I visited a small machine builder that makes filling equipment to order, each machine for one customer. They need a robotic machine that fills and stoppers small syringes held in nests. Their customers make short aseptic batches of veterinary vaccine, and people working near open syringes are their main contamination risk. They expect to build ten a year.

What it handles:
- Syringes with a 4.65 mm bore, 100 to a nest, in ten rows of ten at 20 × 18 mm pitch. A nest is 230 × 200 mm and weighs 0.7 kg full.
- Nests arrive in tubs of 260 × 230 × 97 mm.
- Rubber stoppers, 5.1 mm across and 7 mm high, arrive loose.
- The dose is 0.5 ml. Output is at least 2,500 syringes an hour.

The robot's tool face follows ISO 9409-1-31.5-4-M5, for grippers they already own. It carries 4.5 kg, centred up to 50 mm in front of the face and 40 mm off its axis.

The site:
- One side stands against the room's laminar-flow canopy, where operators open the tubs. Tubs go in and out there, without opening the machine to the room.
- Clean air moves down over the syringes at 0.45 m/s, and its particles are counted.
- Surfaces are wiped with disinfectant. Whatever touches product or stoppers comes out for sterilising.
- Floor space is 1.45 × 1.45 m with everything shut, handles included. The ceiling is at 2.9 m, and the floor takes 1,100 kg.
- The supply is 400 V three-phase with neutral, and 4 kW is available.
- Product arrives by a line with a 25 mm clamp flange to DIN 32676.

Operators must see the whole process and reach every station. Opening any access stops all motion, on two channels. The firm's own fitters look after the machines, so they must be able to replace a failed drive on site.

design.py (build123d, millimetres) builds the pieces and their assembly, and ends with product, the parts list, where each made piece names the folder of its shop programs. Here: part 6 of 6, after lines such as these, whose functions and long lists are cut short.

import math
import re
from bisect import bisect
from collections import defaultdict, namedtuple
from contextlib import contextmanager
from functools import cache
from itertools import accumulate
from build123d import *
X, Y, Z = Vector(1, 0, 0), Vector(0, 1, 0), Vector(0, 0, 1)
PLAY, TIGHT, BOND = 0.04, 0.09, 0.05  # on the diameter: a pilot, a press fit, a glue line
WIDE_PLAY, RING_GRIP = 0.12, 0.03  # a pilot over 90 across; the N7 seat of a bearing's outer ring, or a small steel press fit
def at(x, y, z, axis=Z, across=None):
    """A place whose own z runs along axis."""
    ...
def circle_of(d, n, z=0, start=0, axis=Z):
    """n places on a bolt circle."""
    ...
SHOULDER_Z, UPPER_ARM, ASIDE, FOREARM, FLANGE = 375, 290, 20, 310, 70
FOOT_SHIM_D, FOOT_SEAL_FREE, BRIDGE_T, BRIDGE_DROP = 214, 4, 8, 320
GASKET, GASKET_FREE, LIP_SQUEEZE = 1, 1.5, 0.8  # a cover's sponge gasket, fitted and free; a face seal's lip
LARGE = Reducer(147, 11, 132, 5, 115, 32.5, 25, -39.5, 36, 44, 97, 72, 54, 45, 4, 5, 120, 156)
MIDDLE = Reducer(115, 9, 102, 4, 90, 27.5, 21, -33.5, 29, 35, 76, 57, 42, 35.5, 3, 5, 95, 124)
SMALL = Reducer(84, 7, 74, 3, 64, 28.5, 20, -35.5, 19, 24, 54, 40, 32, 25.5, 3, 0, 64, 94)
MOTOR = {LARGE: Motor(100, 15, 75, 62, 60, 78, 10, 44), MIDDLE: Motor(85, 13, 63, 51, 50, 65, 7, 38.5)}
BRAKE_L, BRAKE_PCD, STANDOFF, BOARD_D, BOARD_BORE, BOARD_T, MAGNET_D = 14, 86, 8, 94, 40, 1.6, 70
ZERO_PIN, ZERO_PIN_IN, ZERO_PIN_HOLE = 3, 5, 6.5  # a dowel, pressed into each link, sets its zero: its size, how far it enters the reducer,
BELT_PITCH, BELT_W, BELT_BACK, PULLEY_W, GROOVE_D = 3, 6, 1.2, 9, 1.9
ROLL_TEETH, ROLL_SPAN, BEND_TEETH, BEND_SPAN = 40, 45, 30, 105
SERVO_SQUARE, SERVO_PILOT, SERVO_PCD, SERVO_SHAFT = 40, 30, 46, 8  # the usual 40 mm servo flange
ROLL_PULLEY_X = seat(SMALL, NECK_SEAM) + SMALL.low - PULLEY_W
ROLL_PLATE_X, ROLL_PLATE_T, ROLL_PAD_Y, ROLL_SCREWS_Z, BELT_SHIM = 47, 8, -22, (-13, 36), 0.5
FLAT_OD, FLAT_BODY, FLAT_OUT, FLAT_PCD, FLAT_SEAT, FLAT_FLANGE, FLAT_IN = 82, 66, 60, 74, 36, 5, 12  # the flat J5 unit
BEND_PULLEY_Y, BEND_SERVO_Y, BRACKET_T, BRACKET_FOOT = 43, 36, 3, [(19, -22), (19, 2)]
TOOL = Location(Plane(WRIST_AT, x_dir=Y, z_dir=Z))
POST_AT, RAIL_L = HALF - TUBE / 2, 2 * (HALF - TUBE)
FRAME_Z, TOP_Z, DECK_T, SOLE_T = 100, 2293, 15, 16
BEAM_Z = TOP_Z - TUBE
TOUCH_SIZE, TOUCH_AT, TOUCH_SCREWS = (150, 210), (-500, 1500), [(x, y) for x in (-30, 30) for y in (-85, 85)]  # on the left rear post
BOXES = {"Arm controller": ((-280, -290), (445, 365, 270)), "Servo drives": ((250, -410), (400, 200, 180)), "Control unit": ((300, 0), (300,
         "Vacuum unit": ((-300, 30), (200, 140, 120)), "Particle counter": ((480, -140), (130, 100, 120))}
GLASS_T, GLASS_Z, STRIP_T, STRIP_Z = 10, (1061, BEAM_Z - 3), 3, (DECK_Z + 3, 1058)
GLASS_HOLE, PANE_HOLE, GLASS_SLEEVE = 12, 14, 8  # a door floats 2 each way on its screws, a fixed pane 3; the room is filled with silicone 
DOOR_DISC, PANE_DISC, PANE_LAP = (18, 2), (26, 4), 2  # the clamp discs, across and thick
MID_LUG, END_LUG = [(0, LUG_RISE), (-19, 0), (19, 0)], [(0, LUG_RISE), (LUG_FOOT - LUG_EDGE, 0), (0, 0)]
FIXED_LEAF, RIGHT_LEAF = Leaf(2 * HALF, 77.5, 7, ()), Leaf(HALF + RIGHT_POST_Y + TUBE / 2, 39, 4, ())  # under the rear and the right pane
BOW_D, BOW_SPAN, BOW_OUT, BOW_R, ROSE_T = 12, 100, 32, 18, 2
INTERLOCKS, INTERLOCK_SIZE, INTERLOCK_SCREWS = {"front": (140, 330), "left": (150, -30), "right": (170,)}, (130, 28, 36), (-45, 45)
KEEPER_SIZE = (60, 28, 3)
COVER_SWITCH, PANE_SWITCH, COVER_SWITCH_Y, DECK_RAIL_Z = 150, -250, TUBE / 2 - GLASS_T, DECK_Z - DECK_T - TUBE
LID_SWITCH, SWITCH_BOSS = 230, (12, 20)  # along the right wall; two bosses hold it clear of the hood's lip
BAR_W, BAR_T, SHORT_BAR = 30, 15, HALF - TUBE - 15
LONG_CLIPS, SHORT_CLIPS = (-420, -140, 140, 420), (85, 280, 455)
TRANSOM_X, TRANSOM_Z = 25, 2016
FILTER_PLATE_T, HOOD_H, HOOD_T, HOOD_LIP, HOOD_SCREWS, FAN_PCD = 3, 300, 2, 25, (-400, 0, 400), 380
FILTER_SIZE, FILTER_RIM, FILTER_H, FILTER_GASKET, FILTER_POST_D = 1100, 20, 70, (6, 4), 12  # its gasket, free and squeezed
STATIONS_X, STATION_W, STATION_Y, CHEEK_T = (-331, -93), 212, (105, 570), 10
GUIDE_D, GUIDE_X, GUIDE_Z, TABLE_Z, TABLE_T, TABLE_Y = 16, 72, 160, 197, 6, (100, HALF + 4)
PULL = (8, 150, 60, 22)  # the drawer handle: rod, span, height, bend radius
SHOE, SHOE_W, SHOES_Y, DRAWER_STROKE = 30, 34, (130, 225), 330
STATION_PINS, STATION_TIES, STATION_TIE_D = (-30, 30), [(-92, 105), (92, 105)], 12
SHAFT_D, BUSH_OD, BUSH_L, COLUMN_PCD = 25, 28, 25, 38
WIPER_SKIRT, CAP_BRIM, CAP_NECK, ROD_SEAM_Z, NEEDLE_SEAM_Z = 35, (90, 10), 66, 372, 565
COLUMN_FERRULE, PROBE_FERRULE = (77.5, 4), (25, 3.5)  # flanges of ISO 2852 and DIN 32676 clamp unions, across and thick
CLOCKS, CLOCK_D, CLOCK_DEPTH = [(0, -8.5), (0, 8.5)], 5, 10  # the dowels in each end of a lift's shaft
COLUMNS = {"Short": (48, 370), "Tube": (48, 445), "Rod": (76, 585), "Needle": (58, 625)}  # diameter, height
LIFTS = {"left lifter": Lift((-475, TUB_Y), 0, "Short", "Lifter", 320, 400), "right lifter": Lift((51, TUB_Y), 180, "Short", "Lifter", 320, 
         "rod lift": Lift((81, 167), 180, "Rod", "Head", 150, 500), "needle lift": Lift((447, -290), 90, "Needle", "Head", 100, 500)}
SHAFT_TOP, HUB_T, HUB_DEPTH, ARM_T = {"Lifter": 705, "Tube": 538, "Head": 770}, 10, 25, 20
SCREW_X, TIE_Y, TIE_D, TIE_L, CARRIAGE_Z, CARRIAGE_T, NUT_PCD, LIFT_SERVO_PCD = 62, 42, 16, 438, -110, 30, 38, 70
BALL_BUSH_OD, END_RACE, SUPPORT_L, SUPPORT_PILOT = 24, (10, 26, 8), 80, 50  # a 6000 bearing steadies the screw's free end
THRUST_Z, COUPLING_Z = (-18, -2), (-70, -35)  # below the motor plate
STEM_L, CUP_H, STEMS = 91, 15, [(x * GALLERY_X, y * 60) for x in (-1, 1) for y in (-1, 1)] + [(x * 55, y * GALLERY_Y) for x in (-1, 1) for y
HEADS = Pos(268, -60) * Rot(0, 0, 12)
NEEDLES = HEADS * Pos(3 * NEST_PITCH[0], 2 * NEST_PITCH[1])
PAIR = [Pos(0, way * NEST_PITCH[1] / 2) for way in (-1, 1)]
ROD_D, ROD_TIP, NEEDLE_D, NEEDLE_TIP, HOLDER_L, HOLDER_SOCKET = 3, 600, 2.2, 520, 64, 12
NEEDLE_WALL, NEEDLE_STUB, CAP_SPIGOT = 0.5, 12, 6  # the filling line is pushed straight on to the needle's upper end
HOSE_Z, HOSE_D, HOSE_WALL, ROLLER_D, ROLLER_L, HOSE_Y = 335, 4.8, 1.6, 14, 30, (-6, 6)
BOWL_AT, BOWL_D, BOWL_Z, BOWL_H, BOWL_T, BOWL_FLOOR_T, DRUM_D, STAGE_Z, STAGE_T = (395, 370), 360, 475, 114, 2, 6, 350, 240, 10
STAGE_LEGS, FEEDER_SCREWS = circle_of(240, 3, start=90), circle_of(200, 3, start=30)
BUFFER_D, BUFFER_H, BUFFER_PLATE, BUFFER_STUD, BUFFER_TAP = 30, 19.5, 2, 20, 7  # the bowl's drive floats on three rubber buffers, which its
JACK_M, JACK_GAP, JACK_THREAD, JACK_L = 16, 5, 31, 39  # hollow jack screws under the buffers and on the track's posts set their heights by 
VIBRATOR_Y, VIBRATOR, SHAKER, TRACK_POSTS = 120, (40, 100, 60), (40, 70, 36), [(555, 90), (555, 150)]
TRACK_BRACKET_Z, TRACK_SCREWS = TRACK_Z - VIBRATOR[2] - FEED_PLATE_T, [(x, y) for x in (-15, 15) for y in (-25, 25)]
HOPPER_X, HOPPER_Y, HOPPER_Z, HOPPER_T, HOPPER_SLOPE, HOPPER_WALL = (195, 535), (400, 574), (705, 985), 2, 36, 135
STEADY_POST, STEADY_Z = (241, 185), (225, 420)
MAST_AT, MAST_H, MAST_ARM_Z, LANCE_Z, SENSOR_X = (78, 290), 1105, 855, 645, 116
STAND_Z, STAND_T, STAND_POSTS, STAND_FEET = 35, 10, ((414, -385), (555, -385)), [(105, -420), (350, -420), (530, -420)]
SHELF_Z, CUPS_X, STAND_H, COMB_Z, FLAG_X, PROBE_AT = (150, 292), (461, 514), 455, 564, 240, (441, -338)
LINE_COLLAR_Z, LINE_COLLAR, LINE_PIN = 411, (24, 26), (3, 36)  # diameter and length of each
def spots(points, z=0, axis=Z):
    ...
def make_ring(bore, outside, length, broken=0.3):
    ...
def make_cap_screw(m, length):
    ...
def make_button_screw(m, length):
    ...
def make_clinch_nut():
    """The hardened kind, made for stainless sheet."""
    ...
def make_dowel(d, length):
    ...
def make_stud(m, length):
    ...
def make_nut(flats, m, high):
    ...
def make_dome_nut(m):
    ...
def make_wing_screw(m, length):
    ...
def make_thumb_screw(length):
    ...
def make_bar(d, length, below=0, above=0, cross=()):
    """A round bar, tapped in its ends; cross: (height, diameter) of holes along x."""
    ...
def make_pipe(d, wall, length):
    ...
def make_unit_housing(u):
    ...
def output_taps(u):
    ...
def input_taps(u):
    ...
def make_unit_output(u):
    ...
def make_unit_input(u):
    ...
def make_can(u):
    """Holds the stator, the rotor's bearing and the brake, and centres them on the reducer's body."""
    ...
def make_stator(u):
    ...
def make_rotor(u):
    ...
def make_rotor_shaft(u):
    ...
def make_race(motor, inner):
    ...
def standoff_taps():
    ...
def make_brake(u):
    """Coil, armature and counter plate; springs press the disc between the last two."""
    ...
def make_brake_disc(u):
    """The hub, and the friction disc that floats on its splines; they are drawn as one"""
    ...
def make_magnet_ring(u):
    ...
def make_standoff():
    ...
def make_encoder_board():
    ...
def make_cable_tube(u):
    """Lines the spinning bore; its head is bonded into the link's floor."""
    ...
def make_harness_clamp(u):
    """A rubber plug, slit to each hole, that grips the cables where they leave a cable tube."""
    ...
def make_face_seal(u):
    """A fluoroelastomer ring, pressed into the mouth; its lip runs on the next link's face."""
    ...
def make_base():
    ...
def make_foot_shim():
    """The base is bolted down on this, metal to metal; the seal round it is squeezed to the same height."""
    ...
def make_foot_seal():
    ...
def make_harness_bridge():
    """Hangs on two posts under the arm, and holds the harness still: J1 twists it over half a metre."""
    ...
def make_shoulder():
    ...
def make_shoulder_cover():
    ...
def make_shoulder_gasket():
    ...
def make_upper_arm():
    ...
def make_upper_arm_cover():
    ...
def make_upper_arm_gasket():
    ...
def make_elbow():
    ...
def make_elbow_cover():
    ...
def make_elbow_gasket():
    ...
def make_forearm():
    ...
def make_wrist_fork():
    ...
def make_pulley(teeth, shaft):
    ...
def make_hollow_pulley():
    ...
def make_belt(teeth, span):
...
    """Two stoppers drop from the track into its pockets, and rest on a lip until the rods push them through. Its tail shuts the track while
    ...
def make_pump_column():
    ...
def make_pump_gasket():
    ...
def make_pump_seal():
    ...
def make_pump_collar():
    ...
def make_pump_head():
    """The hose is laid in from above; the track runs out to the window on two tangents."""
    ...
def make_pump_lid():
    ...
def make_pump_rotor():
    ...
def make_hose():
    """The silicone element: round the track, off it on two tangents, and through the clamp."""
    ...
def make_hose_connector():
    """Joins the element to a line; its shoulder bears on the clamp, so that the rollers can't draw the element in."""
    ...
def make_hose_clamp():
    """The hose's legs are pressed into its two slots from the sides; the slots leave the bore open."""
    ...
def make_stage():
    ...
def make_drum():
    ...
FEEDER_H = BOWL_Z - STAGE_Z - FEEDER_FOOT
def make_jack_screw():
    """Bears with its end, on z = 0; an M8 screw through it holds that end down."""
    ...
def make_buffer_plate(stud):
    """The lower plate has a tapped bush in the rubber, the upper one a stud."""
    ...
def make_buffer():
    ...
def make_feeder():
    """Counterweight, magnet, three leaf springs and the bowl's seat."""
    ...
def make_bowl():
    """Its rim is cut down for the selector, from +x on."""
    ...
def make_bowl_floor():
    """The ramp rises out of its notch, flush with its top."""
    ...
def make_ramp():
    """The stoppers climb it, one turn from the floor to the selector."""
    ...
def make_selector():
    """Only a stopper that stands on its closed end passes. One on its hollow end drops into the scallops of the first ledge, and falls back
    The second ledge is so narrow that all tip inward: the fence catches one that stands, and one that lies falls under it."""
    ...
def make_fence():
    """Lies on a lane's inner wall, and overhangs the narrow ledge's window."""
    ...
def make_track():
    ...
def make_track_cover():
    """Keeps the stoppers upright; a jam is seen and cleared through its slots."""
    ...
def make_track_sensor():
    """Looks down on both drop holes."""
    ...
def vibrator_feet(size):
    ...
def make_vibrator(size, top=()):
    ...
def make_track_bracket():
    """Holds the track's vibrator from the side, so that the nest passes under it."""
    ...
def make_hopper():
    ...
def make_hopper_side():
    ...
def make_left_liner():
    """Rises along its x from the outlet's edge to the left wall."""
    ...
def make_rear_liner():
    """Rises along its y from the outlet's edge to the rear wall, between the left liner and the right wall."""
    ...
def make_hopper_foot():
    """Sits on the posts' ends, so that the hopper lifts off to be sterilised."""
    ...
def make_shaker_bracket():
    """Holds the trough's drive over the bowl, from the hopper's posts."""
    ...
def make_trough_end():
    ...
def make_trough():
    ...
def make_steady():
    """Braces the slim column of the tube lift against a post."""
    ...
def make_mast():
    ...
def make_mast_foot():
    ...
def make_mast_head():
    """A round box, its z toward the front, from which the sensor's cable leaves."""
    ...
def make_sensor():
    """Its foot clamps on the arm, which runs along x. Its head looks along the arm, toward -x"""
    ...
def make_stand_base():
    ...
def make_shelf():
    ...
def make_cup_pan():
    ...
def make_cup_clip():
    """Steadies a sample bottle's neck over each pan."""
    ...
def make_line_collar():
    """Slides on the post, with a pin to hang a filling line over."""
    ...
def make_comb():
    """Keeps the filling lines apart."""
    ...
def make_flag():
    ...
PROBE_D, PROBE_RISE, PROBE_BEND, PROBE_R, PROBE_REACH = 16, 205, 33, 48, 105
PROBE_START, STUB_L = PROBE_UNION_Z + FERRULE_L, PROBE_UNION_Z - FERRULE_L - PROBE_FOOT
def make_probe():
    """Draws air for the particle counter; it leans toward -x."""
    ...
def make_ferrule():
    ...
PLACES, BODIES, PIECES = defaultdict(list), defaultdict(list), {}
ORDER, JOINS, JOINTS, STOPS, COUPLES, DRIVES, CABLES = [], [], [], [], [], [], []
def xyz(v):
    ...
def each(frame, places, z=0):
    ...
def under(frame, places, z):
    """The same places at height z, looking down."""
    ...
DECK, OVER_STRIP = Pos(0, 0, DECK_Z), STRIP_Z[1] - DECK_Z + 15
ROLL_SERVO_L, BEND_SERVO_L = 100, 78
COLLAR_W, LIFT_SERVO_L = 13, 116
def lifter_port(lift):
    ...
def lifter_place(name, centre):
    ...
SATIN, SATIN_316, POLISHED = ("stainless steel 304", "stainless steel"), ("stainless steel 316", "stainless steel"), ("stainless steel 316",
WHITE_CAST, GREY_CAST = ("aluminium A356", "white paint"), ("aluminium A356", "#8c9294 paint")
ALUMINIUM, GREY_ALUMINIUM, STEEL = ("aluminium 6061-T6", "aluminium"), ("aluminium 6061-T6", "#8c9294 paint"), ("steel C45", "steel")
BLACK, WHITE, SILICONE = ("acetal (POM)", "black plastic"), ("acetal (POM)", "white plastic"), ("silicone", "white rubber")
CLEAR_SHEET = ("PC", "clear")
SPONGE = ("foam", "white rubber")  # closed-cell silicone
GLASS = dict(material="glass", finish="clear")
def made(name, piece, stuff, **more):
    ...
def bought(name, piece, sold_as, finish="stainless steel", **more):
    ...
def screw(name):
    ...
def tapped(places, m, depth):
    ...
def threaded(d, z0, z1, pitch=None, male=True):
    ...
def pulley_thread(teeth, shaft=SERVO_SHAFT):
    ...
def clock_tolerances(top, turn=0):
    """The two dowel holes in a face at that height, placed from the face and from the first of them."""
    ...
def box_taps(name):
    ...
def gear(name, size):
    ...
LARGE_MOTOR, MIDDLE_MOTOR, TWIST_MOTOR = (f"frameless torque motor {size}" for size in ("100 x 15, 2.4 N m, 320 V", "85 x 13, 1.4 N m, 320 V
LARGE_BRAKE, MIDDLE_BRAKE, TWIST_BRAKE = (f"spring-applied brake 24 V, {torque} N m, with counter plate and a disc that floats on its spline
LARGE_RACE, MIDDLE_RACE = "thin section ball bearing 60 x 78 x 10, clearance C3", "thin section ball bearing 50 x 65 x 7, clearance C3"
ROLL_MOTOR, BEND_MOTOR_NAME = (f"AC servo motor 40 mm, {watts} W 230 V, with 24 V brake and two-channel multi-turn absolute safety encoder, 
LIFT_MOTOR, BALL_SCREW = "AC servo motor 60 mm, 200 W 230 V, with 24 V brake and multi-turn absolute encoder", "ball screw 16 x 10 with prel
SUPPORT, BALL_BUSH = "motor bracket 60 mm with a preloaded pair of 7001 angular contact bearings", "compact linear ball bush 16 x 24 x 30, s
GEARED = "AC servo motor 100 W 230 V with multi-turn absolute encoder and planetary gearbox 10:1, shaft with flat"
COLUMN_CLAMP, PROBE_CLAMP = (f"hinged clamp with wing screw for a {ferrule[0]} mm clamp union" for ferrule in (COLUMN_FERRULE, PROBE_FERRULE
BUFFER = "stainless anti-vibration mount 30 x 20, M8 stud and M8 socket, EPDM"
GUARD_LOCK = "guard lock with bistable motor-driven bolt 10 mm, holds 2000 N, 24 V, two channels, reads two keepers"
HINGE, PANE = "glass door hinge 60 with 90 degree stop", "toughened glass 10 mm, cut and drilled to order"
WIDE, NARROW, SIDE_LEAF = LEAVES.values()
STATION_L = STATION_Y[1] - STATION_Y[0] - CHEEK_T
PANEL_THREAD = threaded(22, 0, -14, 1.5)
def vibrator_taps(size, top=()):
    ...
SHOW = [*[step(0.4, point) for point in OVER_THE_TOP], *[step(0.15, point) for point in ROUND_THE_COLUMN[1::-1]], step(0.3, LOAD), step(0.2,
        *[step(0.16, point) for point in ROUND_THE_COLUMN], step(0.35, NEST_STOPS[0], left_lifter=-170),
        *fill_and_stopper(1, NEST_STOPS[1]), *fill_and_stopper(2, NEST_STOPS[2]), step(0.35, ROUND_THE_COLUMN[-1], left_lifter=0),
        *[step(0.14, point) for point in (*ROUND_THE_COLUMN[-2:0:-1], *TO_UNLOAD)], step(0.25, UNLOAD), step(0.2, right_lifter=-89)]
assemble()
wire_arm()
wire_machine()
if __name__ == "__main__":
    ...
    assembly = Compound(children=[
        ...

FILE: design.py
        *made("Sole", make_sole(), SATIN),  # Sole
        *made("Rail", make_rail(), SATIN),  # Rail
        *made("Switch rail", make_rail(covers=[COVER_SWITCH]), SATIN),  # Switch rail
        *made("Front beam", make_rail(INTERLOCKS["front"]), SATIN),  # Front beam
        *made("Side beam", make_rail(INTERLOCKS["left"]), SATIN),  # Side beam
        *made("Right beam", make_rail(INTERLOCKS["right"], [PANE_SWITCH]), SATIN),  # Right beam
        *made("Deck", make_deck(), SATIN_316),  # Deck
        *made("Cabinet floor", make_cabinet_floor(), SATIN),  # Cabinet floor
        *made("Cabinet panel", make_cabinet_panel(), SATIN),  # Cabinet panel
        *made("Control panel", make_cabinet_panel(controls=True), SATIN),  # Control panel
        *made("Panel plate", make_panel_plate(), SATIN),  # Panel plate
        *made("Duct panel", make_duct_panel(), SATIN),  # Duct panel
        *made("Long ceiling bar", make_flat_bar(RAIL_L, [RAIL_L / 2 + y for y in LONG_CLIPS]), SATIN),  # Long ceiling bar
        *made("Short ceiling bar", make_flat_bar(SHORT_BAR, SHORT_CLIPS), SATIN),  # Short ceiling bar
        *made("Transom", make_flat_bar(RAIL_L / 2 - TRANSOM_X + BAR_W / 2), SATIN),  # Transom
        *made("Hanger", make_flat_bar(BEAM_Z - TRANSOM_Z - BAR_W / 2), SATIN),  # Hanger
        *made("Ceiling clip", make_clip(), SATIN),  # Ceiling clip
        *made("Filter plate", make_filter_plate(), SATIN),  # Filter plate
        *made("Filter post", make_bar(FILTER_POST_D, FILTER_POST_L, above=5), SATIN),  # Filter post
        *made("Hood side", make_hood_side(), SATIN),  # Hood side
        *made("Switch boss", make_bar(*SWITCH_BOSS, above=5), SATIN),  # Switch boss
        *made("Hood lid", make_hood_lid(), SATIN),  # Hood lid
        *made("Air probe", make_probe(), SATIN_316),  # Air probe
        *made("Probe stub", make_pipe(PROBE_D, 1.5, STUB_L), SATIN_316),  # Probe stub
        *bought("Ferrule", make_ferrule(), "weld ferrule DIN 32676, 25 mm flange, for tube 16 x 1.5", material="stainless steel 316"),  # Ferrule
        *bought("Probe clamp", make_clamp_half(PROBE_FERRULE, screw=True), PROBE_CLAMP, grams=33),  # Probe clamp
        *bought("Probe clamp jaw", make_clamp_half(PROBE_FERRULE), PROBE_CLAMP, grams=27),  # Probe clamp jaw
        *bought("Levelling foot", make_levelling_foot(), "levelling foot 50, M16 x 86", threads=threaded(16, 34, FRAME_Z + 20)),  # Levelling foot
        *bought("Foot nut", make_nut(24, 16, 8), "ISO4035 M16"),  # Foot nut
        *bought("Clinch nut", make_clinch_nut(), "CLINCH M4", material="stainless steel 420"),  # Clinch nut
        *bought("Grommet", make_grommet(), "push-in sealing grommet 12 for 6 mm cable", "grey rubber", material="silicone"),  # Grommet
        *bought("Blind plug", make_grommet(0, 1.3), "push-in sealing plug 12", "grey rubber", material="silicone"),  # Blind plug
        *bought("Deck gland", make_gland(), "GLAND M12"),  # Deck gland
        *bought("Earth stud", make_cap_screw(6, 16), "ISO4762 M6x16"),  # Earth stud
        *bought("Lock washer", make_ring(6.4, 11, 1, 0), "serrated lock washer DIN 6798 M6"),  # Lock washer
        *bought("Earth lug", make_earth_lug(), "ring terminal M6 for 4 mm2", "copper", grams=2),  # Earth lug
        *bought("Earth nut", make_nut(10, 6, 5.2), "ISO4032 M6"),  # Earth nut
        *bought("Diffuser", make_diffuser(), "laminar flow diffuser 526 x 526, mesh on a frame", "#d5dde2 plastic", grams=700),  # Diffuser
        *bought("Filter", make_filter(), "H14 filter 1100 x 1100 x 70 with a flat sealing face", "white plastic", grams=14000),  # Filter
        *bought("Filter gasket", make_filter_gasket(), "closed-cell silicone sponge strip 20 x 6, self-adhesive, joined to a frame", "white rubber", material="foam"),  # Filter gasket
        *bought("Fan", make_fan(), "EC radial fan 355, 230 V 450 W", "aluminium", grams=7500, threads=tapped(circle_of(FAN_PCD, 4, start=45), 6, 12)),  # Fan
        *bought("Arm controller", make_box(BOXES["Arm controller"][1]), "six-axis robot controller 230 V 3 kVA with a 48 V stage, encoder battery, safe torque off and safely limited position and speed", "grey paint", grams=38000, threads=box_taps("Arm controller")),  # Arm controller
        *bought("Servo drives", make_box(BOXES["Servo drives"][1]), "eight-axis servo drive 230 V 3 kVA with encoder battery, safe stop and safe torque off", "dark grey paint", grams=9000, threads=box_taps("Servo drives")),  # Servo drives
        *bought("Control unit", make_box(BOXES["Control unit"][1]), "safety PLC 24 V, with a 230 V stage for the fan and three vibrators", "grey plastic", grams=2500, threads=box_taps("Control unit")),  # Control unit
        *bought("Power supply", make_box(BOXES["Power supply"][1]), "power supply 230 V to 24 V 20 A with fuse", "aluminium", grams=1500, threads=box_taps("Power supply")),  # Power supply
        *bought("Vacuum unit", make_box(BOXES["Vacuum unit"][1]), "diaphragm vacuum pump 24 V 30 W, 0.7 bar, with filter and three 3/2 valves", "grey plastic", grams=2200, threads=box_taps("Vacuum unit")),  # Vacuum unit
        *bought("Particle counter", make_box(BOXES["Particle counter"][1]), "remote particle counter 28 l/min with pump, 24 V 40 W", "stainless steel", grams=2600, threads=box_taps("Particle counter")),  # Particle counter
        *bought("Emergency stop", make_control("Emergency stop"), "emergency stop 22 mm, 2 NC, 24 V", "red plastic", grams=70, threads=PANEL_THREAD),  # Emergency stop
        *bought("Main switch", make_control("Main switch"), "main switch 22 mm, 4 poles, 400 V 25 A, with fuses", "red plastic", grams=160, threads=PANEL_THREAD),  # Main switch
        *bought("Mains gland", make_control("Mains gland"), "cable gland M22 with strain relief", "grey plastic", grams=20, threads=PANEL_THREAD),  # Mains gland
        *bought("Panel nut", make_nut(27, 22, 5), "panel nut M22 x 1.5", "black plastic", grams=3, threads=threaded(22, 0, 5, 1.5, male=False)),  # Panel nut
        *bought("Touch panel", make_touch_panel(), "touch panel 7 inch, 24 V", "black plastic", grams=900, threads=tapped(spots(TOUCH_SCREWS, 0, -Z), 4, 9)),  # Touch panel
        *bought("Right pane", make_pane("right"), PANE + ", right wall", **GLASS),  # Right pane
        *bought("Rear pane", make_pane("rear"), PANE + ", rear wall", **GLASS),  # Rear pane
        *bought("Product port", make_product_port(), "sanitary bulkhead M22 with gaskets, 25 mm clamp flange to two barbs for 1.6 mm bore tube", material="stainless steel 316", threads=threaded(22, 0, PORT_IN, 1.5)),  # Product port
        *bought("Wide glass", make_glass(WIDE), PANE + ", wide leaf", **GLASS),  # Wide glass
        *bought("Narrow glass", make_glass(NARROW), PANE + ", narrow leaf", **GLASS),  # Narrow glass
        *bought("Side glass", make_glass(SIDE_LEAF), PANE + ", side leaf", **GLASS),  # Side glass
        *made("Wide strip", make_strip(WIDE), SATIN),  # Wide strip
        *made("Narrow strip", make_strip(NARROW), SATIN),  # Narrow strip
        *made("Side strip", make_strip(SIDE_LEAF), SATIN),  # Side strip
        *made("Fixed strip", make_strip(FIXED_LEAF, hung=False, sill=True), SATIN),  # Fixed strip
        *made("Right strip", make_strip(RIGHT_LEAF, hung=False), SATIN),  # Right strip
        *made("End lug", make_lug(END_LUG), SATIN),  # End lug
        *made("Middle lug", make_lug(MID_LUG), SATIN),  # Middle lug
        *made("Grip plate", make_grip_plate(), BLACK),  # Grip plate
        *made("Bow handle", make_bow(), SATIN),  # Bow handle
        *made("Hinge back", make_hinge_back(), SATIN),  # Hinge back
        *bought("Rose", make_ring(5.3, 15, ROSE_T), "heavy washer DIN 7349 M5"),  # Rose
        *bought("Hinge post leaf", make_hinge_post_leaf(), HINGE),  # Hinge post leaf
        *bought("Hinge door leaf", make_hinge_door_leaf(), HINGE),  # Hinge door leaf
        *bought("Door interlock", make_interlock(), "door interlock with holding magnet 250 N, 24 V, two channels", "grey plastic", grams=350),  # Door interlock
        *bought("Interlock keeper", make_slab(KEEPER_SIZE), "coded keeper plate for an interlock, to bond on", grams=38),  # Interlock keeper
        *bought("Glass bush", make_glass_bush(DOOR_DISC), "glass clamp disc 18 x 2 for M5, with nylon face and sleeve for 10 mm glass", grams=3.5),  # Glass bush
        *bought("Pane bush", make_glass_bush(PANE_DISC), "glass clamp disc 26 x 4 for M5, with nylon face and sleeve for 10 mm glass", grams=14),  # Pane bush
        *bought("Hinge sleeve", make_ring(5.1, GLASS_SLEEVE, GLASS_T - 0.5), "nylon sleeve 5.1 x 8 for 10 mm glass", "white plastic", material="PA6"),  # Hinge sleeve
        *made("Base", make_base(), WHITE_CAST),  # Base
        *made("Shoulder", make_shoulder(), WHITE_CAST),  # Shoulder
        *made("Shoulder cover", make_shoulder_cover(), WHITE_CAST),  # Shoulder cover
        *made("Upper arm", make_upper_arm(), WHITE_CAST),  # Upper arm
        *made("Upper arm cover", make_upper_arm_cover(), WHITE_CAST),  # Upper arm cover
        *made("Elbow", make_elbow(), WHITE_CAST),  # Elbow
        *made("Elbow cover", make_elbow_cover(), WHITE_CAST),  # Elbow cover
        *made("Forearm", make_forearm(), WHITE_CAST),  # Forearm
        *made("Wrist fork", make_wrist_fork(), GREY_CAST),  # Wrist fork
        *made("Wrist body", make_wrist_body(), GREY_ALUMINIUM),  # Wrist body
        *made("Foot shim", make_foot_shim(), SATIN_316),  # Foot shim
        *made("Foot seal", make_foot_seal(), SILICONE),  # Foot seal
        *made("Harness bridge", make_harness_bridge(), ALUMINIUM),  # Harness bridge
        *made("Harness post", make_bar(16, BRIDGE_DROP, 8, 8), ALUMINIUM),  # Harness post
        *made("Shoulder gasket", make_shoulder_gasket(), SPONGE),  # Shoulder gasket
        *made("Upper arm gasket", make_upper_arm_gasket(), SPONGE),  # Upper arm gasket
        *made("Elbow gasket", make_elbow_gasket(), SPONGE),  # Elbow gasket
        *bought("J1 reducer housing", make_unit_housing(LARGE), gear("J1", 32), "steel", grams=3060),  # J1 reducer housing
        *bought("J1 reducer output", make_unit_output(LARGE), gear("J1", 32), "steel", grams=900, threads=tapped(output_taps(LARGE), LARGE.m, 9)),  # J1 reducer output
        *bought("J1 reducer input", make_unit_input(LARGE), gear("J1", 32), "steel", grams=330, threads=tapped(input_taps(LARGE), LARGE.in_m, 5.5)),  # J1 reducer input
        *bought("J2 reducer housing", make_unit_housing(LARGE), gear("J2", 32), "steel", grams=3060),  # J2 reducer housing
        *bought("J2 reducer output", make_unit_output(LARGE), gear("J2", 32), "steel", grams=900, threads=tapped(output_taps(LARGE), LARGE.m, 9)),  # J2 reducer output
        *bought("J2 reducer input", make_unit_input(LARGE), gear("J2", 32), "steel", grams=330, threads=tapped(input_taps(LARGE), LARGE.in_m, 5.5)),  # J2 reducer input
        *bought("J3 reducer housing", make_unit_housing(MIDDLE), gear("J3", 25), "steel", grams=1428),  # J3 reducer housing
        *bought("J3 reducer output", make_unit_output(MIDDLE), gear("J3", 25), "steel", grams=420, threads=tapped(output_taps(MIDDLE), MIDDLE.m, 9)),  # J3 reducer output
        *bought("J3 reducer input", make_unit_input(MIDDLE), gear("J3", 25), "steel", grams=200, threads=tapped(input_taps(MIDDLE), MIDDLE.in_m, 5.5)),  # J3 reducer input
        *bought("J4 reducer housing", make_unit_housing(SMALL), gear("J4", 17), "steel", grams=680),  # J4 reducer housing
        *bought("J4 reducer output", make_unit_output(SMALL), gear("J4", 17), "steel", grams=200, threads=tapped(output_taps(SMALL), SMALL.m, 9)),  # J4 reducer output
        *bought("J4 reducer input", make_unit_input(SMALL), gear("J4", 17), "steel", grams=120, threads=tapped(input_taps(SMALL), SMALL.in_m, 5.5)),  # J4 reducer input

        *made("Large can", make_can(LARGE), ALUMINIUM),  # Large can
        *made("Large rotor shaft", make_rotor_shaft(LARGE), STEEL),  # Large rotor shaft
        *bought("Large stator", make_stator(LARGE), LARGE_MOTOR, "copper", grams=520),  # Large stator
        *bought("Large rotor", make_rotor(LARGE), LARGE_MOTOR, "steel", grams=170),  # Large rotor
        *bought("Large outer ring", make_race(MOTOR[LARGE], inner=False), LARGE_RACE, "steel", grams=49),  # Large outer ring
        *bought("Large inner ring", make_race(MOTOR[LARGE], inner=True), LARGE_RACE, "steel", grams=43),  # Large inner ring
        *bought("Large brake", make_brake(LARGE), LARGE_BRAKE, "steel", grams=480, threads=tapped(standoff_taps(), 3, 7)),  # Large brake
        *bought("Large brake disc", make_brake_disc(LARGE), LARGE_BRAKE, "steel", grams=70),  # Large brake disc
        *bought("Large magnet ring", make_magnet_ring(LARGE), "encoder magnet ring 58 x 70, one pole pair", "black plastic", grams=30),  # Large magnet ring
        *made("Middle can", make_can(MIDDLE), ALUMINIUM),  # Middle can
        *made("Middle rotor shaft", make_rotor_shaft(MIDDLE), STEEL),  # Middle rotor shaft
        *bought("Middle stator", make_stator(MIDDLE), MIDDLE_MOTOR, "copper", grams=330),  # Middle stator
        *bought("Middle rotor", make_rotor(MIDDLE), MIDDLE_MOTOR, "steel", grams=110),  # Middle rotor
        *bought("Middle outer ring", make_race(MOTOR[MIDDLE], inner=False), MIDDLE_RACE, "steel", grams=24),  # Middle outer ring
        *bought("Middle inner ring", make_race(MOTOR[MIDDLE], inner=True), MIDDLE_RACE, "steel", grams=22),  # Middle inner ring
        *bought("Middle brake", make_brake(MIDDLE), MIDDLE_BRAKE, "steel", grams=340, threads=tapped(standoff_taps(), 3, 7)),  # Middle brake
        *bought("Middle brake disc", make_brake_disc(MIDDLE), MIDDLE_BRAKE, "steel", grams=50),  # Middle brake disc
        *bought("Middle magnet ring", make_magnet_ring(MIDDLE), "encoder magnet ring 48 x 70, one pole pair", "black plastic", grams=40),  # Middle magnet ring
        *made("Large cable tube", make_cable_tube(LARGE), ALUMINIUM),  # Large cable tube
        *bought("Large harness clamp", make_harness_clamp(LARGE), "slit multi-hole cable clamp insert 31", "grey rubber", material="silicone"),  # Large harness clamp
        *bought("Large face seal", make_face_seal(LARGE), "axial lip seal 156, FKM", "black rubber", material="rubber FKM"),  # Large face seal
        *made("Middle cable tube", make_cable_tube(MIDDLE), ALUMINIUM),  # Middle cable tube
        *bought("Middle face seal", make_face_seal(MIDDLE), "axial lip seal 124, FKM", "black rubber", material="rubber FKM"),  # Middle face seal
        *made("Small cable tube", make_cable_tube(SMALL), ALUMINIUM),  # Small cable tube
        *bought("Small harness clamp", make_harness_clamp(SMALL), "slit multi-hole cable clamp insert 21", "grey rubber", material="silicone"),  # Small harness clamp
        *bought("Small face seal", make_face_seal(SMALL), "axial lip seal 94, FKM", "black rubber", material="rubber FKM"),  # Small face seal
        *bought("Standoff", make_standoff(), "hexagon standoff M3 x 8, male and female", "brass", threads=threaded(3, 0, -6) + tapped([Pos(0, 0, STANDOFF)], 3, 6)),  # Standoff
        *made("Encoder board", make_encoder_board(), ("FR4", "green plastic")),  # Encoder board
        *made("Hollow pulley", make_hollow_pulley(), ALUMINIUM),  # Hollow pulley
        *bought("Roll pulley", make_pulley(ROLL_TEETH, SERVO_SHAFT), "timing pulley HTD 3M, 40 teeth, bore 8", "aluminium", grams=24, threads=pulley_thread(ROLL_TEETH)),  # Roll pulley
        *bought("Roll belt", make_belt(ROLL_TEETH, ROLL_SPAN), "timing belt HTD 210-3M-6", "black rubber", material="rubber"),  # Roll belt
        *bought("Roll servo", make_servo_case(ROLL_SERVO_L), ROLL_MOTOR, "black paint", grams=635, threads=tapped(SERVO_TAPS, 4, 9)),  # Roll servo
        *bought("Roll servo shaft", make_servo_shaft(ROLL_PULLEY_X + PULLEY_W + 1 - ROLL_PLATE_X, flat=True), ROLL_MOTOR, "steel", grams=15),  # Roll servo shaft
        *made("Roll plate", make_roll_plate(), ALUMINIUM),  # Roll plate
        *bought("J5 reducer housing", make_flat_housing(), gear("J5", 17), "steel", grams=270),  # J5 reducer housing
        *bought("J5 reducer output", make_flat_output(), gear("J5", 17), "steel", grams=150, threads=tapped(FLAT_TAPS, 3, 6.5)),  # J5 reducer output
        *bought("J5 reducer input", make_flat_input(), gear("J5", 17), "steel", grams=70),  # J5 reducer input
        *bought("Wrist pulley", make_pulley(BEND_TEETH, FLAT_IN), "timing pulley HTD 3M, 30 teeth, bore 12", "aluminium", grams=12, threads=pulley_thread(BEND_TEETH, FLAT_IN)),  # Wrist pulley
        *bought("Bend pulley", make_pulley(BEND_TEETH, SERVO_SHAFT), "timing pulley HTD 3M, 30 teeth, bore 8", "aluminium", grams=13, threads=pulley_thread(BEND_TEETH)),  # Bend pulley
        *bought("Bend belt", make_belt(BEND_TEETH, BEND_SPAN), "timing belt HTD 300-3M-6", "black rubber", material="rubber"),  # Bend belt
        *bought("Bend servo", make_servo_case(BEND_SERVO_L), BEND_MOTOR_NAME, "black paint", grams=466, threads=tapped(SERVO_TAPS, 4, 9)),  # Bend servo
        *bought("Bend servo shaft", make_servo_shaft(BEND_PULLEY_Y + PULLEY_W - BEND_SERVO_Y, flat=True), BEND_MOTOR_NAME, "steel", grams=14),  # Bend servo shaft
        *made("Servo bracket", make_bend_bracket(), SATIN),  # Servo bracket
        *bought("Wrist seal", make_ring(MOTOR[LARGE].race - 1.4, MOTOR[LARGE].race_od - 4.8, 2.2), "lip seal 60 x 73 x 2.2, FKM", "black rubber", material="rubber FKM"),  # Wrist seal
        *made("Trunnion", make_trunnion(), ALUMINIUM),  # Trunnion
        *made("Cheek cap", make_cheek_cap(), GREY_ALUMINIUM),  # Cheek cap
        *bought("J6 reducer housing", make_twist_housing(), gear("J6", 11), "stainless steel", grams=180),  # J6 reducer housing
        *bought("J6 reducer output", make_twist_output(), gear("J6", 11), "steel", grams=40, threads=tapped(TWIST_TAPS, 3, 6)),  # J6 reducer output
        *bought("J6 reducer input", make_twist_input(), gear("J6", 11), "steel", grams=8),  # J6 reducer input
        *bought("Twist stator", make_twist_stator(), TWIST_MOTOR, "copper", grams=60),  # Twist stator
        *bought("Twist rotor", make_ring(17, 24.7, 8), TWIST_MOTOR, "steel", grams=22),  # Twist rotor
        *made("Twist shaft", make_twist_shaft(), STEEL),  # Twist shaft
        *bought("Twist brake", make_twist_brake(), TWIST_BRAKE, "steel", grams=55),  # Twist brake
        *bought("Twist brake disc", make_twist_brake_disc(), TWIST_BRAKE, "steel", grams=10),  # Twist brake disc
        *bought("Twist magnet ring", make_ring(8, 22, 4), "encoder magnet ring 8 x 22", "black plastic", grams=7),  # Twist magnet ring
        *bought("Twist reader", make_twist_reader(), "two-channel multi-turn absolute magnetic safety encoder head 40 mm, 5 V, with backup battery input", "black plastic", grams=14),  # Twist reader
        *made("Tail plug", make_tail_plug(), GREY_ALUMINIUM),  # Tail plug
        *made("Tool flange", make_tool_flange(), SATIN_316),  # Tool flange
        *made("Carrier bracket", make_carrier_bracket(), SATIN_316),  # Carrier bracket
        *made("Nest carrier", make_carrier(), BLACK),  # Nest carrier
        *made("Socket plate", make_socket_plate(), SATIN_316),  # Socket plate
        *bought("Socket", make_socket(), "circular socket M12, 8 poles, with cap", grams=25, threads=threaded(12, 0, -9, 1)),  # Socket
        *bought("Air port", make_air_port(), "push-in fitting M5 for 4 mm tube", grams=4, threads=threaded(5, 0, -4)),  # Air port
        *bought("Port plug", make_port_plug(), "blanking plug for a 4 mm push-in fitting", grams=1),  # Port plug
        *made("Station cheek", make_station_cheek(), SATIN),  # Station cheek
        *bought("Guide rod", make_bar(GUIDE_D, STATION_L, 6, 6), "hardened and ground stainless shaft 16 h6, cut to length, both ends tapped M6", grams=710, threads=tapped([at(0, 0, 0, -Z), Pos(0, 0, STATION_L)], 6, 15)),  # Guide rod
        *made("Station tie", make_bar(STATION_TIE_D, STATION_L, 6, 6), SATIN),  # Station tie
        *made("Shoe", make_shoe(), WHITE),  # Shoe
        *bought("Drawer bush", make_ring(GUIDE_D + 0.04, BALL_BUSH_OD + TIGHT, SHOE), BALL_BUSH + ", stainless", grams=28),  # Drawer bush
        *bought("Drawer lock", make_drawer_lock(), GUARD_LOCK, "grey plastic", grams=380),  # Drawer lock
        *bought("Lock bolt", make_lock_bolt(), GUARD_LOCK, grams=18),  # Lock bolt
        *bought("Lock keeper", make_lock_keeper(), "coded keeper plate for a bolt lock, to bond on", grams=22),  # Lock keeper
        *made("Table", make_table(), SATIN),  # Table
        *made("Guard", make_guard(), SATIN),  # Guard
        *made("Inner shutter", make_shutter(), CLEAR_SHEET),  # Inner shutter
        *made("Outer shutter", make_shutter(handle=True), CLEAR_SHEET),  # Outer shutter
        *made("Drawer front", make_drawer_front(), SATIN),  # Drawer front
        *made("Drawer handle", make_bow(*PULL, m=0), SATIN),  # Drawer handle
        *made("Lifter frame", make_lifter_frame(), BLACK),  # Lifter frame
        *bought("Cup stem", make_stem(), "suction cup stem M5, 91 long", grams=21, threads=threaded(5, 0, 10)),  # Cup stem
        *bought("Suction cup", make_suction_cup(), "bellows suction cup 10, silicone", "grey rubber", material="silicone"),  # Suction cup
        *bought("Banjo bolt", make_banjo_bolt(), "banjo bolt M8 x 35", threads=threaded(8, -17, -35)),  # Banjo bolt
        *bought("Screw plug", make_button_screw(10, 10), "screw plug M10 x 10 with button head", threads=threaded(10, 0, -10)),  # Screw plug
        *made("Short column", make_column(*COLUMNS["Short"]), POLISHED),  # Short column
        *made("Tube column", make_column(*COLUMNS["Tube"]), POLISHED),  # Tube column
        *made("Rod column", make_column(*COLUMNS["Rod"], seam=ROD_SEAM_Z), POLISHED),  # Rod column
        *made("Needle column", make_column(*COLUMNS["Needle"], capped=True, seam=NEEDLE_SEAM_Z), POLISHED),  # Needle column
        *made("Wiper cap", make_wiper_cap(), POLISHED),  # Wiper cap
        *made("Wiper lid", make_wiper_lid(), POLISHED),  # Wiper lid
        *bought("Column clamp", make_clamp_half(COLUMN_FERRULE, screw=True), COLUMN_CLAMP, grams=85),  # Column clamp
        *bought("Column clamp jaw", make_clamp_half(COLUMN_FERRULE), COLUMN_CLAMP, grams=75),  # Column clamp jaw
        *bought("Wiper", make_wiper(), "rod wiper seal 25 x 33 x 5, FKM", "black rubber", material="rubber FKM"),  # Wiper
        *made("Pilot sleeve", make_pilot_sleeve(), SATIN_316),  # Pilot sleeve
        *bought("Shaft bush", make_ring(SHAFT_D + 0.06, BUSH_OD + TIGHT, BUSH_L), "polymer plain bush 25 x 28 x 25", "white plastic", grams=5),  # Shaft bush
        *made("Lifter shaft", make_lift_shaft("Lifter"), POLISHED),  # Lifter shaft
        *made("Tube shaft", make_lift_shaft("Tube"), POLISHED),  # Tube shaft
        *made("Head shaft", make_lift_shaft("Head"), POLISHED),  # Head shaft
        *made("Head plate", make_head_plate(), ALUMINIUM),  # Head plate
        *made("Tie rod", make_bar(TIE_D, TIE_L, 8, 8), ("hardened shaft steel", "steel")),  # Tie rod
        *made("Carriage", make_carriage(), ALUMINIUM),  # Carriage
        *made("Motor plate", make_motor_plate(), ALUMINIUM),  # Motor plate
        *bought("Tie bush", make_ring(TIE_D + 0.01, BALL_BUSH_OD + RING_GRIP, CARRIAGE_T), BALL_BUSH + ", preloaded", "steel", grams=28),  # Tie bush
        *bought("Stop collar", make_ring(TIE_D, 34, COLLAR_W), "slit clamp collar 16 with its screw"),  # Stop collar
        *bought("Lift servo", make_servo_case(LIFT_SERVO_L, 60, SUPPORT_PILOT, 14, LIFT_SERVO_TAPS, 5), LIFT_MOTOR, "black paint", grams=1290, threads=tapped(LIFT_SERVO_TAPS, 5, 9)),  # Lift servo
        *bought("Lift servo shaft", make_servo_shaft(30, 14), LIFT_MOTOR, "steel", grams=60),  # Lift servo shaft
        *bought("Coupling", make_coupling(), "bellows coupling 30 x 35 with clamp hubs, bores 10 and 14, 3 N m", "aluminium", grams=45),  # Coupling
        *bought("Screw support", make_screw_support(), SUPPORT, "aluminium", grams=480),  # Screw support
        *bought("Screw support rings", make_ring(12, 20, THRUST_Z[1] - THRUST_Z[0]), SUPPORT, "steel", grams=24),  # Screw support rings
        *bought("Bearing nut", make_nut(19, 12, 8), "bearing lock nut M12 x 1 with locking screw", "steel", grams=12, threads=threaded(12, 0, 8, 1, male=False)),  # Bearing nut
        *bought("End bearing outer ring", make_ring(15.1, END_RACE[1], END_RACE[2]), "BEARING 6000", "steel"),  # End bearing outer ring
        *bought("End bearing inner ring", make_ring(END_RACE[0], 15.1, END_RACE[2], 0), "BEARING 6000", "steel"),  # End bearing inner ring
        *bought("Ball screw", make_ball_screw(), BALL_SCREW, "steel", grams=720, threads=threaded(12, THRUST_Z[0] + 1, COUPLING_Z[1] + 3, 1)),  # Ball screw
        *bought("Ball nut", make_ball_nut(), BALL_SCREW, "steel", grams=230),  # Ball nut
        *made("Arm hub", make_arm_hub(), POLISHED),  # Arm hub
        *made("Tube arm", make_head_arm(LIFTS["tube lift"], HEADS), SATIN_316),  # Tube arm
        *made("Rod arm", make_head_arm(LIFTS["rod lift"], HEADS), SATIN_316),  # Rod arm
        *made("Needle arm", make_head_arm(LIFTS["needle lift"], NEEDLES), SATIN_316),  # Needle arm
        *made("Insertion tube", make_insertion_tube(), POLISHED),  # Insertion tube
        *made("Insertion tube holder", make_tube_holder(), SATIN_316),  # Insertion tube holder
        *made("Plunger rod holder", make_holder(ROD_D), SATIN_316),  # Plunger rod holder
        *made("Needle holder", make_holder(NEEDLE_D), SATIN_316),  # Needle holder
        *made("Plunger rod", make_bar(ROD_D, HOLDER_FOOT + HOLDER_SOCKET - ROD_TIP), POLISHED),  # Plunger rod
        *made("Needle", make_pipe(NEEDLE_D, NEEDLE_WALL, NEEDLE_L), POLISHED),  # Needle
        *made("Needle cap", make_needle_cap(), SATIN_316),  # Needle cap
        *bought("Geared servo", make_geared_case(), GEARED, "black paint", grams=1360),  # Geared servo
        *bought("Geared servo shaft", make_geared_shaft(), GEARED, "steel", grams=67),  # Geared servo shaft
        *made("Swing adapter", make_swing_adapter(), ALUMINIUM),  # Swing adapter
        *made("Swing shaft", make_swing_shaft(), POLISHED),  # Swing shaft
        *made("Yoke", make_yoke(), BLACK),  # Yoke
        *made("Swing bar", make_swing_bar(), POLISHED),  # Swing bar
        *bought("Knob screw", make_knob_screw(), "stainless shoulder screw 5 x 26, M4, with knurled knob", "black plastic", material="stainless steel 316", grams=9, threads=threaded(4, -KNOB_SHANK, -KNOB_SHANK - KNOB_THREAD)),  # Knob screw
        *made("Transfer finger", make_finger(), BLACK),  # Transfer finger
        *made("Pump column", make_pump_column(), POLISHED),  # Pump column
        *bought("Pump gland", make_pump_gland(), "GLAND M16"),  # Pump gland
        *bought("Pump gasket", make_pump_gasket(), "flat FKM gasket 94 x 114 x 1.2, three holes", "black rubber", material="rubber FKM"),  # Pump gasket
        *bought("Pump seal", make_pump_seal(), "rotary shaft seal 24 x 35 x 7, FKM, food grade", "black rubber", material="rubber FKM"),  # Pump seal
        *made("Pump collar", make_pump_collar(), POLISHED),  # Pump collar
        *made("Pump head", make_pump_head(), POLISHED),  # Pump head
        *made("Pump lid", make_pump_lid(), POLISHED),  # Pump lid
        *made("Pump rotor", make_pump_rotor(), SATIN_316),  # Pump rotor
        *made("Roller", make_ring(6.1, ROLLER_D, ROLLER_L), WHITE),  # Roller
        *made("Hose clamp", make_hose_clamp(), WHITE),  # Hose clamp
        *bought("Pump hose", make_hose(), "platinum-cured silicone tube 1.6 x 4.8", "white rubber", material="silicone", tube=HOSE_D),  # Pump hose
        *bought("Hose connector", make_hose_connector(), "barbed connector with stop collar for 1.6 mm bore tube, polypropylene", "white plastic", material="PP"),  # Hose connector
        *bought("Thumb screw M5x8", make_thumb_screw(8), "thumb screw M5 x 8 with plastic knob", "#d9d2bd plastic", grams=4, threads=threaded(5, 0, -8)),  # Thumb screw M5x8
        *bought("Thumb screw M5x20", make_thumb_screw(20), "thumb screw M5 x 20 with plastic knob", "#d9d2bd plastic", grams=6, threads=threaded(5, 0, -20)),  # Thumb screw M5x20
        *bought("Wing screw M4x10", make_wing_screw(4, 10), "wing screw DIN 316 M4 x 10", threads=threaded(4, 0, -10)),  # Wing screw M4x10
        *bought("Wing screw M5x12", make_wing_screw(5, 12), "wing screw DIN 316 M5 x 12", threads=threaded(5, 0, -12)),  # Wing screw M5x12
        *bought("Wing screw M8x45", make_wing_screw(8, 45), "wing screw DIN 316 M8 x 45", threads=threaded(8, 0, -45)),  # Wing screw M8x45
        *bought("Stud", make_stud(8, 30), "ROD M8x30"),  # Stud
        *made("Stage leg", make_bar(20, STAGE_Z, 8, 8), SATIN_316),  # Stage leg
        *made("Hopper post", make_bar(20, HOPPER_Z[0], 8), SATIN_316),  # Hopper post
        *made("Track post", make_bar(20, TRACK_BRACKET_Z - JACK_GAP, 8, 8), SATIN_316),  # Track post
        *made("Steady post", make_bar(20, STEADY_Z[1] + 22, 8), SATIN_316),  # Steady post
        *bought("Jack screw", make_jack_screw(), "hollow levelling screw M16 for an M8 screw, stainless", grams=41, threads=threaded(JACK_M, 0, JACK_THREAD)),  # Jack screw
        *bought("Jack nut", make_nut(24, JACK_M, 8), "ISO4035 M16"),  # Jack nut
        *made("Stage", make_stage(), SATIN_316),  # Stage
        *made("Drum", make_drum(), SATIN_316),  # Drum
        *bought("Feeder", make_feeder(), "vibratory bowl drive 290, 230 V 150 W", "grey paint", grams=24000, threads=tapped(under(Pos(), FEEDER_SCREWS, 0), 8, BUFFER_STUD + 2) + tapped([Pos(0, 0, FEEDER_H)], 10, 24)),  # Feeder
        *bought("Buffer stud", make_buffer_plate(stud=True), BUFFER, grams=18.4, threads=threaded(8, BUFFER_H, BUFFER_H + BUFFER_STUD)),  # Buffer stud
        *bought("Buffer", make_buffer(), BUFFER, "black rubber", material="rubber", grams=12.7, flexible=True),  # Buffer
        *bought("Buffer nut", make_buffer_plate(stud=False), BUFFER, grams=13.2, threads=threaded(8, 0, BUFFER_TAP, male=False)),  # Buffer nut
        *made("Bowl", make_bowl(), POLISHED),  # Bowl
        *made("Bowl floor", make_bowl_floor(), POLISHED),  # Bowl floor
        *made("Ramp", make_ramp(), POLISHED),  # Ramp
        *made("Selector", make_selector(), POLISHED),  # Selector
        *made("Fence", make_fence(), POLISHED),  # Fence
        *made("Track", make_track(), SATIN_316),  # Track
        *made("Track cover", make_track_cover(), SATIN_316),  # Track cover
        *bought("Track sensor", make_track_sensor(), "two-channel photoelectric presence sensor 24 V, sealed", "black plastic", grams=25),  # Track sensor
        *made("Track bracket", make_track_bracket(), SATIN_316),  # Track bracket
        *bought("Track vibrator", make_vibrator(VIBRATOR, TRACK_SCREWS), "linear vibratory drive 230 V 15 W, sealed", grams=1100, threads=vibrator_taps(VIBRATOR, TRACK_SCREWS)),  # Track vibrator
        *bought("Hopper shaker", make_vibrator(SHAKER, vibrator_feet(SHAKER)), "linear vibratory drive on slanted leaf springs, 230 V 10 W, sealed", grams=600, threads=vibrator_taps(SHAKER, vibrator_feet(SHAKER))),  # Hopper shaker
        *made("Shaker bracket", make_shaker_bracket(), SATIN_316),  # Shaker bracket
        *made("Hopper", make_hopper(), SATIN_316),  # Hopper
        *made("Hopper side", make_hopper_side(), SATIN_316),  # Hopper side
        *made("Left liner", make_left_liner(), SATIN_316),  # Left liner
        *made("Rear liner", make_rear_liner(), SATIN_316),  # Rear liner
        *made("Trough", make_trough(), SATIN_316),  # Trough
        *made("Trough end", make_trough_end(), SATIN_316),  # Trough end
        *made("Hopper foot", make_hopper_foot(), SATIN_316),  # Hopper foot
        *made("Steady", make_steady(), SATIN_316),  # Steady
        *made("Mast", make_mast(), SATIN_316),  # Mast
        *made("Mast foot", make_mast_foot(), SATIN_316),  # Mast foot
        *made("Mast head", make_mast_head(), SATIN_316),  # Mast head
        *made("Sensor arm", make_bar(14, SENSOR_X), SATIN_316),  # Sensor arm
        *made("Lance", make_bar(6, 240), SATIN_316),  # Lance
        *bought("Level sensor", make_sensor(), "photoelectric level sensor 24 V with rod clamp", "black plastic", grams=70),  # Level sensor
        *made("Stand spacer", make_pipe(16, 4, STAND_Z), SATIN_316),  # Stand spacer
        *made("Stand base", make_stand_base(), SATIN_316),  # Stand base
        *made("Stand post", make_bar(14, STAND_H - STAND_Z - STAND_T, 6), SATIN_316),  # Stand post
        *made("Shelf", make_shelf(), SATIN_316),  # Shelf
        *made("Cup pan", make_cup_pan(), SATIN_316),  # Cup pan
        *made("Cup clip", make_cup_clip(), SATIN_316),  # Cup clip
        *made("Line collar", make_line_collar(), SATIN_316),  # Line collar
        *made("Line pin", make_bar(*LINE_PIN), SATIN_316),  # Line pin
        *made("Comb rod", make_bar(6, COMB_Z - 3 - STAND_H, above=3), SATIN_316),  # Comb rod
        *made("Comb", make_comb(), BLACK),  # Comb
        *made("Flag", make_flag(), SATIN_316),  # Flag
        *bought("Dome nut", make_dome_nut(5), "DIN1587 M5"),  # Dome nut
        *bought("Washer M5", make_ring(5.3, 10, GASKET, 0), "ISO7089 M5"),  # Washer M5
        *bought("Belt shim", make_ring(4.2, 8, BELT_SHIM, 0), "shim ring DIN 988 4 x 8 x 0.5"),  # Belt shim
        *bought("Large washer", make_ring(8.4, 24, 2), "large washer ISO 7093 M8"),  # Large washer
        *bought("Dowel 3x10", make_dowel(ZERO_PIN, 10), "ISO2338 3x10"),  # Dowel 3x10
        *bought("Dowel 5x16", make_dowel(5, 16), "ISO2338 5x16"),  # Dowel 5x16

        *bought("Dowel 5x24", make_dowel(CLOCK_D, 24), "ISO2338 5x24"),  # Dowel 5x24
        *bought("Dowel 5x30", make_dowel(CLOCK_D, CROSS_PIN_L), "ISO2338 5x30"),  # Dowel 5x30
        *bought("Dowel 6x40", make_dowel(6, 40), "ISO2338 6x40"),  # Dowel 6x40
        *bought("Dowel 8x24", make_dowel(8, 24), "ISO2338 8x24"),  # Dowel 8x24
        *screw("Button screw M3x10"),  # Button screw M3x10
        *screw("Button screw M3x16"),  # Button screw M3x16
        *screw("Button screw M4x8"),  # Button screw M4x8
        *screw("Button screw M4x10"),  # Button screw M4x10
        *screw("Button screw M4x16"),  # Button screw M4x16
        *screw("Button screw M4x20"),  # Button screw M4x20
        *screw("Button screw M5x8"),  # Button screw M5x8
        *screw("Button screw M5x10"),  # Button screw M5x10
        *screw("Button screw M5x12"),  # Button screw M5x12
        *screw("Button screw M5x20"),  # Button screw M5x20
        *screw("Button screw M6x12"),  # Button screw M6x12
        *screw("Button screw M6x20"),  # Button screw M6x20
        *screw("Cap screw M3x6"),  # Cap screw M3x6
        *screw("Cap screw M3x8"),  # Cap screw M3x8
        *screw("Cap screw M3x10"),  # Cap screw M3x10
        *screw("Cap screw M3x12"),  # Cap screw M3x12
        *screw("Cap screw M3x16"),  # Cap screw M3x16
        *screw("Cap screw M3x20"),  # Cap screw M3x20
        *screw("Cap screw M3x25"),  # Cap screw M3x25
        *screw("Cap screw M4x8"),  # Cap screw M4x8
        *screw("Cap screw M4x10"),  # Cap screw M4x10
        *screw("Cap screw M4x12"),  # Cap screw M4x12
        *screw("Cap screw M4x16"),  # Cap screw M4x16
        *screw("Cap screw M4x20"),  # Cap screw M4x20
        *screw("Cap screw M4x50"),  # Cap screw M4x50
        *screw("Cap screw M4x55"),  # Cap screw M4x55
        *screw("Cap screw M5x12"),  # Cap screw M5x12
        *screw("Cap screw M5x16"),  # Cap screw M5x16
        *screw("Cap screw M5x20"),  # Cap screw M5x20
        *screw("Cap screw M5x25"),  # Cap screw M5x25
        *screw("Cap screw M5x30"),  # Cap screw M5x30
        *screw("Cap screw M5x40"),  # Cap screw M5x40
        *screw("Cap screw M5x45"),  # Cap screw M5x45
        *screw("Cap screw M5x100"),  # Cap screw M5x100
        *screw("Cap screw M6x20"),  # Cap screw M6x20
        *screw("Cap screw M6x60"),  # Cap screw M6x60
        *screw("Cap screw M8x20"),  # Cap screw M8x20
        *screw("Cap screw M8x25"),  # Cap screw M8x25
        *screw("Cap screw M8x45"),  # Cap screw M8x45
        *screw("Cap screw M8x50"),  # Cap screw M8x50
        *screw("Cap screw M10x25"),  # Cap screw M10x25
        *screw("Cap screw M10x30"),  # Cap screw M10x30
        *screw("Hex screw M5x12"),  # Hex screw M5x12
        *screw("Hex screw M5x20"),  # Hex screw M5x20
        *screw("Set screw M3x6"),  # Set screw M3x6
        *screw("Set screw M4x5"),  # Set screw M4x5
        *screw("Set screw M4x10"),  # Set screw M4x10
        *screw("Set screw M6x12"),  # Set screw M6x12
    ])

    product = {
        "name": "Robotic nest filling and stoppering machine",
        "yearly": 10,
        "pieces": PIECES,
        "bodies": dict(BODIES),
        "joins": JOINS,
        "tolerances": {**{f"{kind} shaft": clock_tolerances(top - CARRIAGE_Z - CARRIAGE_T) for kind, top in SHAFT_TOP.items()},
                       **{f"{head} arm": clock_tolerances(ARM_T, LIFTS[f"{head.lower()} lift"].turn) for head in ("Tube", "Rod", "Needle")}},
        "joints": JOINTS,
        "stops": STOPS,
        "couples": COUPLES,
        "drives": DRIVES,
        "tools": [{"on": "Tool flange-1", "at": xyz((TOOL * Pos(FLANGE, 0, 0)).position), "payload_kg": 4.5}],  # with its centre up to 50 before the flange and 40 off its axis
        # 400 V, three phases, neutral and earth, 16 A, with earth to a stud on the frame: gland, then the fused four-pole main switch. Each unit takes 230 V between a phase and neutral:
        #   L1 the arm controller (13 A), L2 the servo drives (13 A), L3 the power supply (3 A) and the control unit's 230 V stage (4 A) for the fan and the bowl, track and trough vibrators.
        # 24 V 20 A from the power supply: control unit, touch panel, brakes, door interlocks, drawer locks, level and track sensors, vacuum unit, particle counter.
        # Arm controller, 320 V bus: J1 and J2 (15 A peak, 5 A rated), J3 (9 A peak), J4 (3.5 A), J5 (2 A) and, from its 48 V stage, J6 (6 A). Each has a 5 mm power cable (three phases and earth
        #   of 0.5 mm2, a brake pair, FEP 600 V) and a 4 mm screened encoder cable (5 V, 3.6 V backup, a data pair for each of two channels). A 24 V 2 A user cable and a spare vacuum line run to the forearm.
        #   All are torsion cables for 360 degrees a metre. Free between their clamps: 525 for J1's 180 degrees, 355 for J2's 127.5, and from J2's clamp 1160 or more to J4's clamp for the 412.5 of J3 and J4 together.
        # Servo drives, 320 V bus: five lifts (6 A peak, with brakes), the swing and two pumps (3.5 A), each by one hybrid cable.
        # Four emergency stops, five door interlocks and seven more behind the screwed covers reach the safety PLC on two channels; it takes the torque off all drives and drops the brakes.
        #   For the hood lid's it cuts the fan too. The magnets of those seven stay unwired.
        #   The two drawer locks reach it likewise: it stops the drives before it draws a bolt, and lets them go on once the bolt is home at either end.
        "cables": CABLES,
        "order": ORDER,
        "show": SHOW,
        "spec": {"grams": 950000, "volts": 400, "watts": 4000, "mates": [["Tool flange-1", "PCD 31.5"]],  # the mass is an estimate
                 "flows": [{"of": "water", "bar": 1, "in": xyz((needle * Pos(0, 0, NEEDLE_TIP + NEEDLE_L - 1)).position), "out": xyz((needle * Pos(0, 0, NEEDLE_TIP + 1)).position), "bore": 1.2}
                           for needle in each(DECK * NEEDLES, PAIR)]
                 + [{"of": "air", "bar": 0.7, "in": xyz((lifter_place("left lifter", STATIONS_X[0]) * Pos(*STEMS[0], -STEM_L - 5)).position), "out": xyz(lifter_port(LIFTS["left lifter"]).position), "bore": 2}]},
    }
